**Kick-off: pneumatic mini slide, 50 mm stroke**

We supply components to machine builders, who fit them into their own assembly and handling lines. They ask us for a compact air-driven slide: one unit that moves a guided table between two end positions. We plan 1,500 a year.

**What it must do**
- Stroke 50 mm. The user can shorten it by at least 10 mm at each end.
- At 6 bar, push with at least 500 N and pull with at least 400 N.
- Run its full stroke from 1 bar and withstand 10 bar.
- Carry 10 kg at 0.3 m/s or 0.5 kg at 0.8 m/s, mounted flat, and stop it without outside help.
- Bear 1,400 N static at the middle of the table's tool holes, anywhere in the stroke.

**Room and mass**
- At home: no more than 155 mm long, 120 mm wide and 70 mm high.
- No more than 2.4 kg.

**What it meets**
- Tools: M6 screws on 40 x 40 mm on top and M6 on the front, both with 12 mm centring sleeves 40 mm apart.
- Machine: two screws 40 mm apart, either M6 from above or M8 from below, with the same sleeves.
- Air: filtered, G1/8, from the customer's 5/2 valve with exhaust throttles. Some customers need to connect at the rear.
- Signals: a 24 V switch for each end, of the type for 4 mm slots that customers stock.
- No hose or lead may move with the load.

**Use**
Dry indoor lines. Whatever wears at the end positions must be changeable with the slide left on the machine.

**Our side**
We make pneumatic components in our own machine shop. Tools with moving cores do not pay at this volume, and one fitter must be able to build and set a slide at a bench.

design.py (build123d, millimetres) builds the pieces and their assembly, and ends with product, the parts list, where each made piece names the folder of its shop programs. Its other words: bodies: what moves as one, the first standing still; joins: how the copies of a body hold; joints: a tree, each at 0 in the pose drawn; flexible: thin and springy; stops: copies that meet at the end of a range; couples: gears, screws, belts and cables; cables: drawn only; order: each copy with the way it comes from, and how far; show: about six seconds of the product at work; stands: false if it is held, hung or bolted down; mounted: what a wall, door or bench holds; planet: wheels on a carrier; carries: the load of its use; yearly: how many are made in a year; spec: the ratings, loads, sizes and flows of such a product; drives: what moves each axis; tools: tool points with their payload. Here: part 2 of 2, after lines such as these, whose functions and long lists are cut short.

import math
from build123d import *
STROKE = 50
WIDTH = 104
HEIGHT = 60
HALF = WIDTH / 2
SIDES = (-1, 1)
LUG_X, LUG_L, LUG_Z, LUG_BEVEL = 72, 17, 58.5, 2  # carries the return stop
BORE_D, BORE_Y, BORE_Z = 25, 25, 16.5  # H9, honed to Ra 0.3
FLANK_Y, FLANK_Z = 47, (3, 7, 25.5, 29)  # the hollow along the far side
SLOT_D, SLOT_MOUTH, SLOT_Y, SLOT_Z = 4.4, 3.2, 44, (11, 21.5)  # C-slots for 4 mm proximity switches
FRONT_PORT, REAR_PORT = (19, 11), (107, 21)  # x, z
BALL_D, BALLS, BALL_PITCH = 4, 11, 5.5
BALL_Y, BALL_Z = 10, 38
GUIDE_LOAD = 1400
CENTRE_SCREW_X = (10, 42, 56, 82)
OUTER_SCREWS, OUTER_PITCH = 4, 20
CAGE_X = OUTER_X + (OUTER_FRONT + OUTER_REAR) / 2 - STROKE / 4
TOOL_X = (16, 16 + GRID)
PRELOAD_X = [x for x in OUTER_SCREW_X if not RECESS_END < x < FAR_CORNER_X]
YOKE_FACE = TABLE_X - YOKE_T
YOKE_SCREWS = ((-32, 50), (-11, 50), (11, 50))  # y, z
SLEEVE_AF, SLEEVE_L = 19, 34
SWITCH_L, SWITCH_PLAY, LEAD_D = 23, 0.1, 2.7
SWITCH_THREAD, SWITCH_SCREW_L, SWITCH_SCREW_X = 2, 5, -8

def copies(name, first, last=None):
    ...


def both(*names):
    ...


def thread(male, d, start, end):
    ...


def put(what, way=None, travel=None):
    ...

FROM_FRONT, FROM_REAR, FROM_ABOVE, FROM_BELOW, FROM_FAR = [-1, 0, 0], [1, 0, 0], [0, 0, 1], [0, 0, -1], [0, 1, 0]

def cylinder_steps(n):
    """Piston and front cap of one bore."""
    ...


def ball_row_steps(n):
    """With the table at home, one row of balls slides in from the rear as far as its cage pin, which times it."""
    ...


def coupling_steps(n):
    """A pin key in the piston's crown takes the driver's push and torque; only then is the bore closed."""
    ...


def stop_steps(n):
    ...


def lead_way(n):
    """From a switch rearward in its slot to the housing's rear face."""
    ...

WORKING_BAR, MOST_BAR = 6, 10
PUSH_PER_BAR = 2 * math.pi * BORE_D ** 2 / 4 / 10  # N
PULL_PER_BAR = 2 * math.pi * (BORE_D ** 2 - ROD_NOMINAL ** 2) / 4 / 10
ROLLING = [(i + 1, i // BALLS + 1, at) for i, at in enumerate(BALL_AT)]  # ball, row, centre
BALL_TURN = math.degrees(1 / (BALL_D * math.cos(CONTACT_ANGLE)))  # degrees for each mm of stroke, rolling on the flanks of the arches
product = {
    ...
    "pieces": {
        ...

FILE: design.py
        "Coupling washer": {"bought": "large or penny washer ISO7093 M6, 18 x 1.6, zinc steel", "material": "mild steel S235", "finish": "zinc steel", "grams": 2.8},
        "Circlip": {"bought": "spiral bore circlip without lugs 28 x 1.2, two turns of flat wire 2.6 wide, for the DIN 472 groove 29.4 x 1.3", "material": "spring steel", "finish": "blackened spring steel", "grams": 2, "flexible": True},
        "Rod bush": {"bought": "flanged sintered bush 10 x 16 x 10, flange 22 x 3", "material": "sintered bronze SINT-A50, oil-soaked", "finish": "bronze, brass-coloured", "grams": 11.6},
        "Rod seal": {"bought": "pneumatic rod seal with wiper 10 x 16 x 4, polyurethane u-cup, 16 bar", "material": "TPU", "finish": "#2f7f6a rubber", "grams": 0.5},
        "Piston seal": {"bought": "pneumatic piston seal 25 x 19 x 2.4, double-acting, 12 bar", "material": "rubber NBR", "finish": "black rubber", "grams": 0.6},
        "Wear band": {"bought": "split piston guide ring 25 x 22 x 4", "material": "acetal (POM)", "finish": "white plastic", "grams": 0.6, "flexible": True},
        "Ring magnet": {"bought": "ring magnet 23 x 17 x 4, magnetised along, plastic-bonded neodymium, 0.65 T", "material": "bonded NdFeB magnet", "finish": "dark grey plastic", "grams": 4.5},
        "Proximity switch": {"bought": "magnetic proximity sensor for 4 mm C-slot, 24 V DC 100 mA, PNP, with clamping screw and 0.3 m 3-core lead to an M8 plug", "material": "PA6-GF30", "finish": "black plastic", "grams": 2, "threads": [
            thread(False, SWITCH_THREAD, (SWITCH_SCREW_X, -SLOT_D / 2, 0), (SWITCH_SCREW_X, FLANK_Y - SLOT_Y, 0))]},
        "Switch screw": {"bought": "ISO4026 M2x5", "finish": "stainless steel"},
    },
    "bodies": {
        "housing": ["Housing-1"],
        "table": ["Table-1", "Yoke plate-1", "Stop cup-1", "Stop screw-2", "Buffer-2", "Lock sleeve-2",
                  *both("Outer rail", "Cage pin", "End plate", "End plate screw", "Dowel"),
                  *both("Piston rod", "Piston disc", "Piston", "Ring magnet", "Wear band", "Piston seal", "Coupling washer", "Coupling bush", "Rod screw"),
                  *copies("Outer rail screw", 1, 2 * OUTER_SCREWS), *copies("Preload screw", 1, len(PRELOAD_X)), *copies("Yoke screw", 1, len(YOKE_SCREWS))],
        **{f"cage {n}": [f"Ball cage-{n}"] for n in (1, 2)},
        **{f"ball {k}": [f"Ball-{k}"] for k, *_ in ROLLING},
    },
    # Screws and pistons are set with medium thread locker, the duct plugs with thread sealant; only their threads are listed
    "joins": [
        ["Stop cup-1", "Table-1", "press"], ["Stop cup-2", "Housing-1", "press"],
        *[join for n in (1, 2) for join in (
            [f"Rod bush-{n}", f"Front cap-{n}", "press"], [f"Cage pin-{n}", "Table-1", "press"], [f"Buffer-{n}", f"Stop screw-{n}", "snap"])],
    ],
    "joints": [
        {"name": "stroke", "type": "slide", "on": "housing", "moves": "table", "at": [CAGE_X, 0, BALL_Z], "axis": [-1, 0, 0], "range": [0, STROKE]},
        *[{"name": f"cage {n}", "type": "slide", "on": "housing", "moves": f"cage {n}", "at": [CAGE_X, side * BALL_Y, BALL_Z], "axis": [-1, 0, 0], "range": [0, STROKE / 2]}
          for n, side in enumerate(SIDES, 1)],
        *[{"name": f"ball {k}", "type": "hinge", "on": f"cage {n}", "moves": f"ball {k}", "at": list(at), "axis": [0, 0, SIDES[n - 1]]} for k, n, at in ROLLING],
    ],
    "couples": [
        *[{"follows": f"cage {n}", "drive": "stroke", "ratio": 0.5, "between": [f"Ball-{n * BALLS}", "Centre rail-1"], "friction": True, "planet": True} for n in (1, 2)],
        *[{"follows": f"ball {k}", "drive": "stroke", "ratio": BALL_TURN, "between": [f"Ball-{k}", f"Outer rail-{n}"], "friction": True, "planet": True} for k, n, _ in ROLLING],
    ],
    "stops": [{"joint": "stroke", "at": 0, "between": ["Stop cup-1", "Buffer-1"]},
              {"joint": "stroke", "at": STROKE, "between": ["Buffer-2", "Stop cup-2"]}],
    # Both pistons drive, with these forces outward and 84% of them back; one piston is named
    "drives": [{"joint": "stroke", "by": ["Housing-1", "Piston-1"], "rated": round(WORKING_BAR * PUSH_PER_BAR), "peak": round(MOST_BAR * PUSH_PER_BAR), "speed": 800, "brake": False}],
    "tools": [{"on": "Table-1", "at": [sum(TOOL_X) / 2, 0, HEIGHT], "payload_kg": 10}],  # 10 kg at 0.3 m/s, 0.5 kg at 0.8 m/s
    # Air, 1 to 10 bar, from a 5/2 valve outside: the rear port extends, the front port retracts. Exhaust throttles set the speed,
    # so that table and load arrive with 0.5 J at most. A dump valve outside is the emergency stop.
    # 24 V DC from the controller, 100 mA at most for each switch, by the M8 plugs: pin 1 plus, pin 3 minus, pin 4 signal to an input.
    # Lead 1 comes from the switch for "extended", lead 2 from the switch for "retracted". There is no board, brake or encoder.
    # The switches are accessories. Their leads run on for 0.3 m to the plugs, and are drawn only as far as the rear face
    "cables": [{"d": LEAD_D, "finish": "grey rubber", "through": lead_way(n)} for n in (0, 1)],
    "order": [
        put("Housing-1"), put("Duct plug-1", FROM_FRONT, 10), put(copies("Duct plug", 2, 3), FROM_REAR, 10),
        {"put": ["Stop cup-2"], "path": [[15, 0, 0], [0, 0, 25]]},
        *cylinder_steps(1), *cylinder_steps(2),
        put("Centre rail-1", FROM_ABOVE, 35), put(copies("Centre rail screw", 1, len(CENTRE_SCREW_X)), FROM_ABOVE, 40),
        {"group": "table", "steps": [
            put("Table-1"), put("Stop cup-1", FROM_REAR, 65), put(both("Dowel"), FROM_FRONT, 12), put(both("Cage pin"), FROM_BELOW, 20),
            put(both("Outer rail"), FROM_BELOW, 15), put(copies("Outer rail screw", 1, 2 * OUTER_SCREWS), FROM_ABOVE, 30)]},
        put("@table", FROM_ABOVE, 35), *ball_row_steps(1), *ball_row_steps(2),
        put(copies("Preload screw", 1, len(PRELOAD_X)), FROM_FAR, 35),  # they close the far rail on the balls; its screws, snug until now, are then tightened
        {"group": "yoke", "steps": [put("Yoke plate-1"), put(both("Coupling bush"), FROM_REAR, 12)]},
        put("@yoke", FROM_FRONT, 15), put(copies("Yoke screw", 1, len(YOKE_SCREWS)), FROM_FRONT, 25),
        *coupling_steps(1), *coupling_steps(2),
        *stop_steps(1), *stop_steps(2),
        put(both("Proximity switch"), FROM_REAR, 105), put(both("Switch screw"), FROM_FAR, 15),
    ],
    "show": [{"move": {"stroke": STROKE}, "seconds": 1.2}, {"move": {"stroke": STROKE}, "seconds": 0.5}, {"move": {"stroke": 0}, "seconds": 1.2},
             {"move": {"stroke": 0}, "seconds": 0.5}, {"move": {"stroke": STROKE}, "seconds": 1}, {"move": {"stroke": STROKE}, "seconds": 0.6},
             {"move": {"stroke": 0}, "seconds": 1}],
    "carries": [{"on": ["Table-1"], "newtons": GUIDE_LOAD}],  # worked out for this guide, with a static safety of 2
    "stands": False, "mounted": ["Housing-1"],
    "spec": {
        "size": [LUG_X + LUG_L + SLEEVE_L - YOKE_FACE, WIDTH, HEIGHT],
        "grams": 1950,
        "mates": [["Housing-1", "G1/8"], ["Table-1", "M6"], ["Yoke plate-1", "M6"]],
        "volts": 24,
        "loads": [{"in": "Housing-1", "bar": MOST_BAR}],
        "work": [{"drive": "stroke", "by": "fluid", "out": "stroke", "travel": STROKE, "newtons": round(WORKING_BAR * PULL_PER_BAR), "rated": round(WORKING_BAR * PUSH_PER_BAR)}],
        "flows": [
            {"of": "air", "bar": MOST_BAR, "in": [REAR_PORT[0], 2 - HALF, REAR_PORT[1]], "out": [REAR_PORT[0], BORE_Y, BORE_Z], "bore": 4},
            {"of": "air", "bar": MOST_BAR, "in": [FRONT_PORT[0], 2 - HALF, FRONT_PORT[1]], "out": [FRONT_PORT[0] + 3, BORE_Y, BORE_Z - 9], "bore": 4}],
    },
}
